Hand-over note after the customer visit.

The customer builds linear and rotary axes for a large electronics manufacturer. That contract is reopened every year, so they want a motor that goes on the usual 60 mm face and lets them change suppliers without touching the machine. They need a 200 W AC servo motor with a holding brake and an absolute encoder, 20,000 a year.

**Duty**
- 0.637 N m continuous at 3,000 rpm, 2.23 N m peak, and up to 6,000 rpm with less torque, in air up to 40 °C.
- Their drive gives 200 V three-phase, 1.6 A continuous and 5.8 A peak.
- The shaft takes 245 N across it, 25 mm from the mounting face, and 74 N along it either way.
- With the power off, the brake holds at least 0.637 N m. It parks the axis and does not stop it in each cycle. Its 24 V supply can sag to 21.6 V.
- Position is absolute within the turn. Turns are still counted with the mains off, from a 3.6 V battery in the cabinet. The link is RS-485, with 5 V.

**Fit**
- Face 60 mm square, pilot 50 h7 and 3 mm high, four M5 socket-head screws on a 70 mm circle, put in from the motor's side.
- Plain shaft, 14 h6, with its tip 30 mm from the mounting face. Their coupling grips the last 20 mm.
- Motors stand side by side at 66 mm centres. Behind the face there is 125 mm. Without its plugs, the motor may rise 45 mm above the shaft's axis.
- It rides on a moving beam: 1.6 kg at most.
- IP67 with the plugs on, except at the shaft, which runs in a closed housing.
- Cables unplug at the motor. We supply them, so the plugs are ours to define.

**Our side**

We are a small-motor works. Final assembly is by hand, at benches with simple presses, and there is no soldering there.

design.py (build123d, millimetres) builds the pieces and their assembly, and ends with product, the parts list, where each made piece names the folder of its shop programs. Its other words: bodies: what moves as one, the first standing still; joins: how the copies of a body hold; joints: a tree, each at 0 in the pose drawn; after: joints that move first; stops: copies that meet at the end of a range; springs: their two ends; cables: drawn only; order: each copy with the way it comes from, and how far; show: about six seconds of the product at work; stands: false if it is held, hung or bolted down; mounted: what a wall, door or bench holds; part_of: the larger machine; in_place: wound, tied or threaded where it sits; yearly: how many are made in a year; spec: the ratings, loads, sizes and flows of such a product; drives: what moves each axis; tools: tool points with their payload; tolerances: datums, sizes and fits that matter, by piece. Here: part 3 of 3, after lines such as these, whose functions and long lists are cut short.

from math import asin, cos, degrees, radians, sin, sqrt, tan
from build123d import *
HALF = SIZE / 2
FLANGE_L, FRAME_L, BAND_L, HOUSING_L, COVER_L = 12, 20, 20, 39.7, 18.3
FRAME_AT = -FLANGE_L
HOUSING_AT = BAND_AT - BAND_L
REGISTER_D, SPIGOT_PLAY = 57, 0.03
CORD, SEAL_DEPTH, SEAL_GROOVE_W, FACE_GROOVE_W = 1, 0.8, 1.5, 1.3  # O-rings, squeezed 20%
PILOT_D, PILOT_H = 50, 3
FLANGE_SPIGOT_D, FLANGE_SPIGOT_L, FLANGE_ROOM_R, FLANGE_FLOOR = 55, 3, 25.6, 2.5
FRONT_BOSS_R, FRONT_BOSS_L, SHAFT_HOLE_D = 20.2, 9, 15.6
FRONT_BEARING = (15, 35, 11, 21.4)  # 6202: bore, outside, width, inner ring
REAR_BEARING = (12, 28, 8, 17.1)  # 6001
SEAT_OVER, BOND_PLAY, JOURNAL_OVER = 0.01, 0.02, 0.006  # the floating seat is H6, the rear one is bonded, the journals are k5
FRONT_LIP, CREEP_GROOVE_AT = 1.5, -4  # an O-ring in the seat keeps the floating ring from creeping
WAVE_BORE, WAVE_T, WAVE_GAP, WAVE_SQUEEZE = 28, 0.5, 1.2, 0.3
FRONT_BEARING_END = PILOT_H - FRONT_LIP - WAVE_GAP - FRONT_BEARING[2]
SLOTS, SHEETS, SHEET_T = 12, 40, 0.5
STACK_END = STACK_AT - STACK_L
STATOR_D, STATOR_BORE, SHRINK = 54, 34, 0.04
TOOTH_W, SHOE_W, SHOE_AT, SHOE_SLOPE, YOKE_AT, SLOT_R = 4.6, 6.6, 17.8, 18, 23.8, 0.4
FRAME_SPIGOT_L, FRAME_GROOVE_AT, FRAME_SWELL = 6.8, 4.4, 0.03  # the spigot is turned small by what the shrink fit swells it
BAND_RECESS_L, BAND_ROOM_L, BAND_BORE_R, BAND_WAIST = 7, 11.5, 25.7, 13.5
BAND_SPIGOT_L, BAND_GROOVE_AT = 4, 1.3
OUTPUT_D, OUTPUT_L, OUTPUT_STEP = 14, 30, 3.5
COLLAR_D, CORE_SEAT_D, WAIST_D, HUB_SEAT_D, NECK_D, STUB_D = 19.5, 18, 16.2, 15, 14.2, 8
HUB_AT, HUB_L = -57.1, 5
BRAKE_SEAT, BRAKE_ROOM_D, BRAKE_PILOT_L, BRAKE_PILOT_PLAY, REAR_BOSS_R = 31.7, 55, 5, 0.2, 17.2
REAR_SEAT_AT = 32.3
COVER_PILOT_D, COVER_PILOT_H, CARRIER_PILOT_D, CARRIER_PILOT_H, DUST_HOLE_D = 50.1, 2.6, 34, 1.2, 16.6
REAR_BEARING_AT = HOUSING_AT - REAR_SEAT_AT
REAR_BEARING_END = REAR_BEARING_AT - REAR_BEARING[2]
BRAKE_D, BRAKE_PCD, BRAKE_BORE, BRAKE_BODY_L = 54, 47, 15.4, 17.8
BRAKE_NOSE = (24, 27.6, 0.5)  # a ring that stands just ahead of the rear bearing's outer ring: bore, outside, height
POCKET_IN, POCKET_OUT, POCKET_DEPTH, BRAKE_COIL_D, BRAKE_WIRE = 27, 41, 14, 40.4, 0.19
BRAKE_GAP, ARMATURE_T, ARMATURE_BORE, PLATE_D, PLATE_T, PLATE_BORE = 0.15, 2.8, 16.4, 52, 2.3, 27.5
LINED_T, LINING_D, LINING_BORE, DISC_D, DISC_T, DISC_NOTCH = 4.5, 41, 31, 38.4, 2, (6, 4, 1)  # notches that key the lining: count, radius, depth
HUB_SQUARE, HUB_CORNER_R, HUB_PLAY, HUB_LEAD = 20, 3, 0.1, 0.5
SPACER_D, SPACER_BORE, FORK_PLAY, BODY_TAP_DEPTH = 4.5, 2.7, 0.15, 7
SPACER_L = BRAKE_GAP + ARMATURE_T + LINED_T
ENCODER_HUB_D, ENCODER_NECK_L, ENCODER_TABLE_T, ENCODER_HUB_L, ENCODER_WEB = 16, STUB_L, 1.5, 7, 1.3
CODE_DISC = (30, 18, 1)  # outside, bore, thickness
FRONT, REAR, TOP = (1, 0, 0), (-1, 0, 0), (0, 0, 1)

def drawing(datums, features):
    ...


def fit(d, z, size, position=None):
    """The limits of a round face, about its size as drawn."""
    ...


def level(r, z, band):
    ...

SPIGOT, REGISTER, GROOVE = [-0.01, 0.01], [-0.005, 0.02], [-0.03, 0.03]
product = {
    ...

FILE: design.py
    # Pilot h7, output end h6 and journals k5, each about its size as drawn. The registers have 0.015 to 0.06 of play, and the stator 0.02 to 0.06 of shrink.
    # The five lengths between the bearings hold the wave washer's gap to 0.2, and the hub 0.6 or more from the armature; three more hold the brake's gap to 0.04
    "tolerances": {
        "Front flange": drawing([(HALF - 2, 0, 0), (PILOT_D / 2, 0, PILOT_H / 2)], [
            fit(PILOT_D, PILOT_H / 2, [-0.013, 0.012]), fit(FRONT_BEARING[1], -FRONT_BOSS_L + 2, [-0.01, 0.006], 0.04),
            fit(FLANGE_SPIGOT_D, -FLANGE_L - 1.5, SPIGOT, 0.03), fit(FRONT_BEARING[1] + 2 * SEAL_DEPTH, CREEP_GROOVE_AT - 0.7, GROOVE),
            level(HALF - 1, -FLANGE_L, 0.03), level(WAVE_BORE / 2, PILOT_H - FRONT_LIP, 0.04)]),
        "Stator frame": drawing([(HALF - 0.6, 0, 0), (STATOR_D / 2, 0, -FRAME_L / 2)], [
            fit(STATOR_D, -FRAME_L / 2, [-0.01, 0.01]), fit(FLANGE_SPIGOT_D, -2, REGISTER, 0.02), fit(REGISTER_D - FRAME_SWELL, -FRAME_L - 2, SPIGOT, 0.03),
            fit(REGISTER_D - 2 * SEAL_DEPTH, -FRAME_L - FRAME_GROOVE_AT - 0.7, GROOVE), level(FLANGE_SPIGOT_D / 2 + 0.7, -SEAL_DEPTH, 0.04),
            level(HALF - 0.6, -FRAME_L, 0.03), level(STATOR_D / 2 - 0.6, STACK_END - FRAME_AT, 0.05)]),
        "Connection housing": drawing([(HALF - 0.6, 0, 0), (REGISTER_D / 2, 0, -BAND_RECESS_L / 2)], [
            fit(REGISTER_D, -BAND_RECESS_L / 2, REGISTER), fit(REGISTER_D, -BAND_L - 0.6, SPIGOT, 0.03),
            fit(REGISTER_D - 2 * SEAL_DEPTH, -BAND_L - BAND_GROOVE_AT - 0.7, GROOVE), level(HALF - 0.8, -BAND_L, 0.03)]),
        "Brake housing": drawing([(HALF - 0.6, 0, 0), (REGISTER_D / 2, 0, -BAND_SPIGOT_L / 2)], [
            fit(REGISTER_D, -BAND_SPIGOT_L / 2, REGISTER), fit(REAR_BEARING[1] + BOND_PLAY, -REAR_SEAT_AT - REAR_BEARING[2] / 2, [-0.008, 0.006], 0.03),
            fit(BRAKE_D + BRAKE_PILOT_PLAY, 2 - BRAKE_SEAT, [-0.03, 0.03], 0.05), fit(CARRIER_PILOT_D, -HOUSING_L - COVER_PILOT_H - 0.4, [-0.03, 0], 0.05),
            level(REAR_BOSS_R - 1, -BRAKE_SEAT, 0.03), level(REAR_BEARING[1] / 2 - 1, REAR_BEARING_END - HOUSING_AT, 0.04)]),
        "Shaft": drawing([(NECK_D / 2 - 0.6, 0, REAR_BEARING_AT), (FRONT_BEARING[0] / 2, 0, FRONT_BEARING_END / 2)], [
            {**fit(OUTPUT_D, OUTPUT_L / 2, [-0.006, 0.005], 0.02), "ra": 0.8}, fit(STUB_D, REAR_BEARING_END - 2, [-0.004, 0.004], 0.01),
            *[{**fit(bearing[0], end + bearing[2] / 2, [-0.005, 0.003]), "ra": 0.4} for bearing, end in ((FRONT_BEARING, FRONT_BEARING_END), (REAR_BEARING, REAR_BEARING_END))],
            level(COLLAR_D / 2 - 1, FRONT_BEARING_END, 0.05), level(HUB_SEAT_D / 2 + 0.2, HUB_AT, 0.05)]),
        "Stator lamination": drawing([(0, SHOE_AT + 3, 0)], [{"at": [0, (STATOR_D + SHRINK) / 2, SHEET_T / 2], "size": [-0.01, 0.01]}]),
        "Brake body": drawing([(REAR_BOSS_R, 0, -BRAKE_BODY_L)], [level(POCKET_IN / 2 - 2, 0, 0.04), level(BRAKE_NOSE[0] / 2 + 0.8, -BRAKE_BODY_L - BRAKE_NOSE[2], 0.03)]),
        "Brake spacer": drawing([(SPACER_D / 2 - 0.4, 0, 0)], [level(SPACER_D / 2 - 0.4, SPACER_L, 0.01)]),
        "Brake armature": drawing([(LINING_BORE / 2, 0, 0)], [level(LINING_BORE / 2, ARMATURE_T, 0.01)]),
        "Brake lining": drawing([(LINING_D / 2 - 2, 0, -LINED_T / 2)], [level(LINING_D / 2 - 2, LINED_T / 2, 0.02)]),
        "Brake hub": drawing([(HUB_SQUARE / 2 - 1, 0, 0)], [level(HUB_SQUARE / 2 - 1, HUB_L, 0.08)]),
        "Encoder hub": drawing([(ENCODER_HUB_D / 2 - 2, 0, 0), (STUB_D / 2, 0, -2)], [
            fit(STUB_D, -2, [0, 0.009]), level(CODE_DISC[0] / 2 - 3, -ENCODER_NECK_L - ENCODER_TABLE_T, 0.03)]),
    },
    "show": [{"move": {"brake release": BRAKE_GAP}, "seconds": 0.4}, {"move": {"shaft": 1080}, "seconds": 2.4}, {"move": {"shaft": 990}, "seconds": 0.6},
             {"move": {"shaft": 900}, "seconds": 0.6}, {"move": {"shaft": 0}, "seconds": 1.8}, {"move": {"brake release": 0}, "seconds": 0.4}],
    "stands": False, "mounted": ["Front flange-1"], "part_of": "machine axis",
    # IP67 holds with both plugs on, and not at the shaft
    "spec": {"size": [140, 60, 69], "grams": 1400, "volts": 200, "watts": 200, "ip": 67, "rpm": 6000, "mates": [["Front flange-1", "PCD 70"]],
             "loads": [{"on": "Shaft-1", "newtons": 245, "way": [0, 0, -1], "at": [25, 0, HALF]}, {"on": "Shaft-1", "newtons": 74, "way": REAR, "at": [OUTPUT_L, 0, HALF]},
                       {"joint": "shaft", "newton_metres": 2.23}]},
}
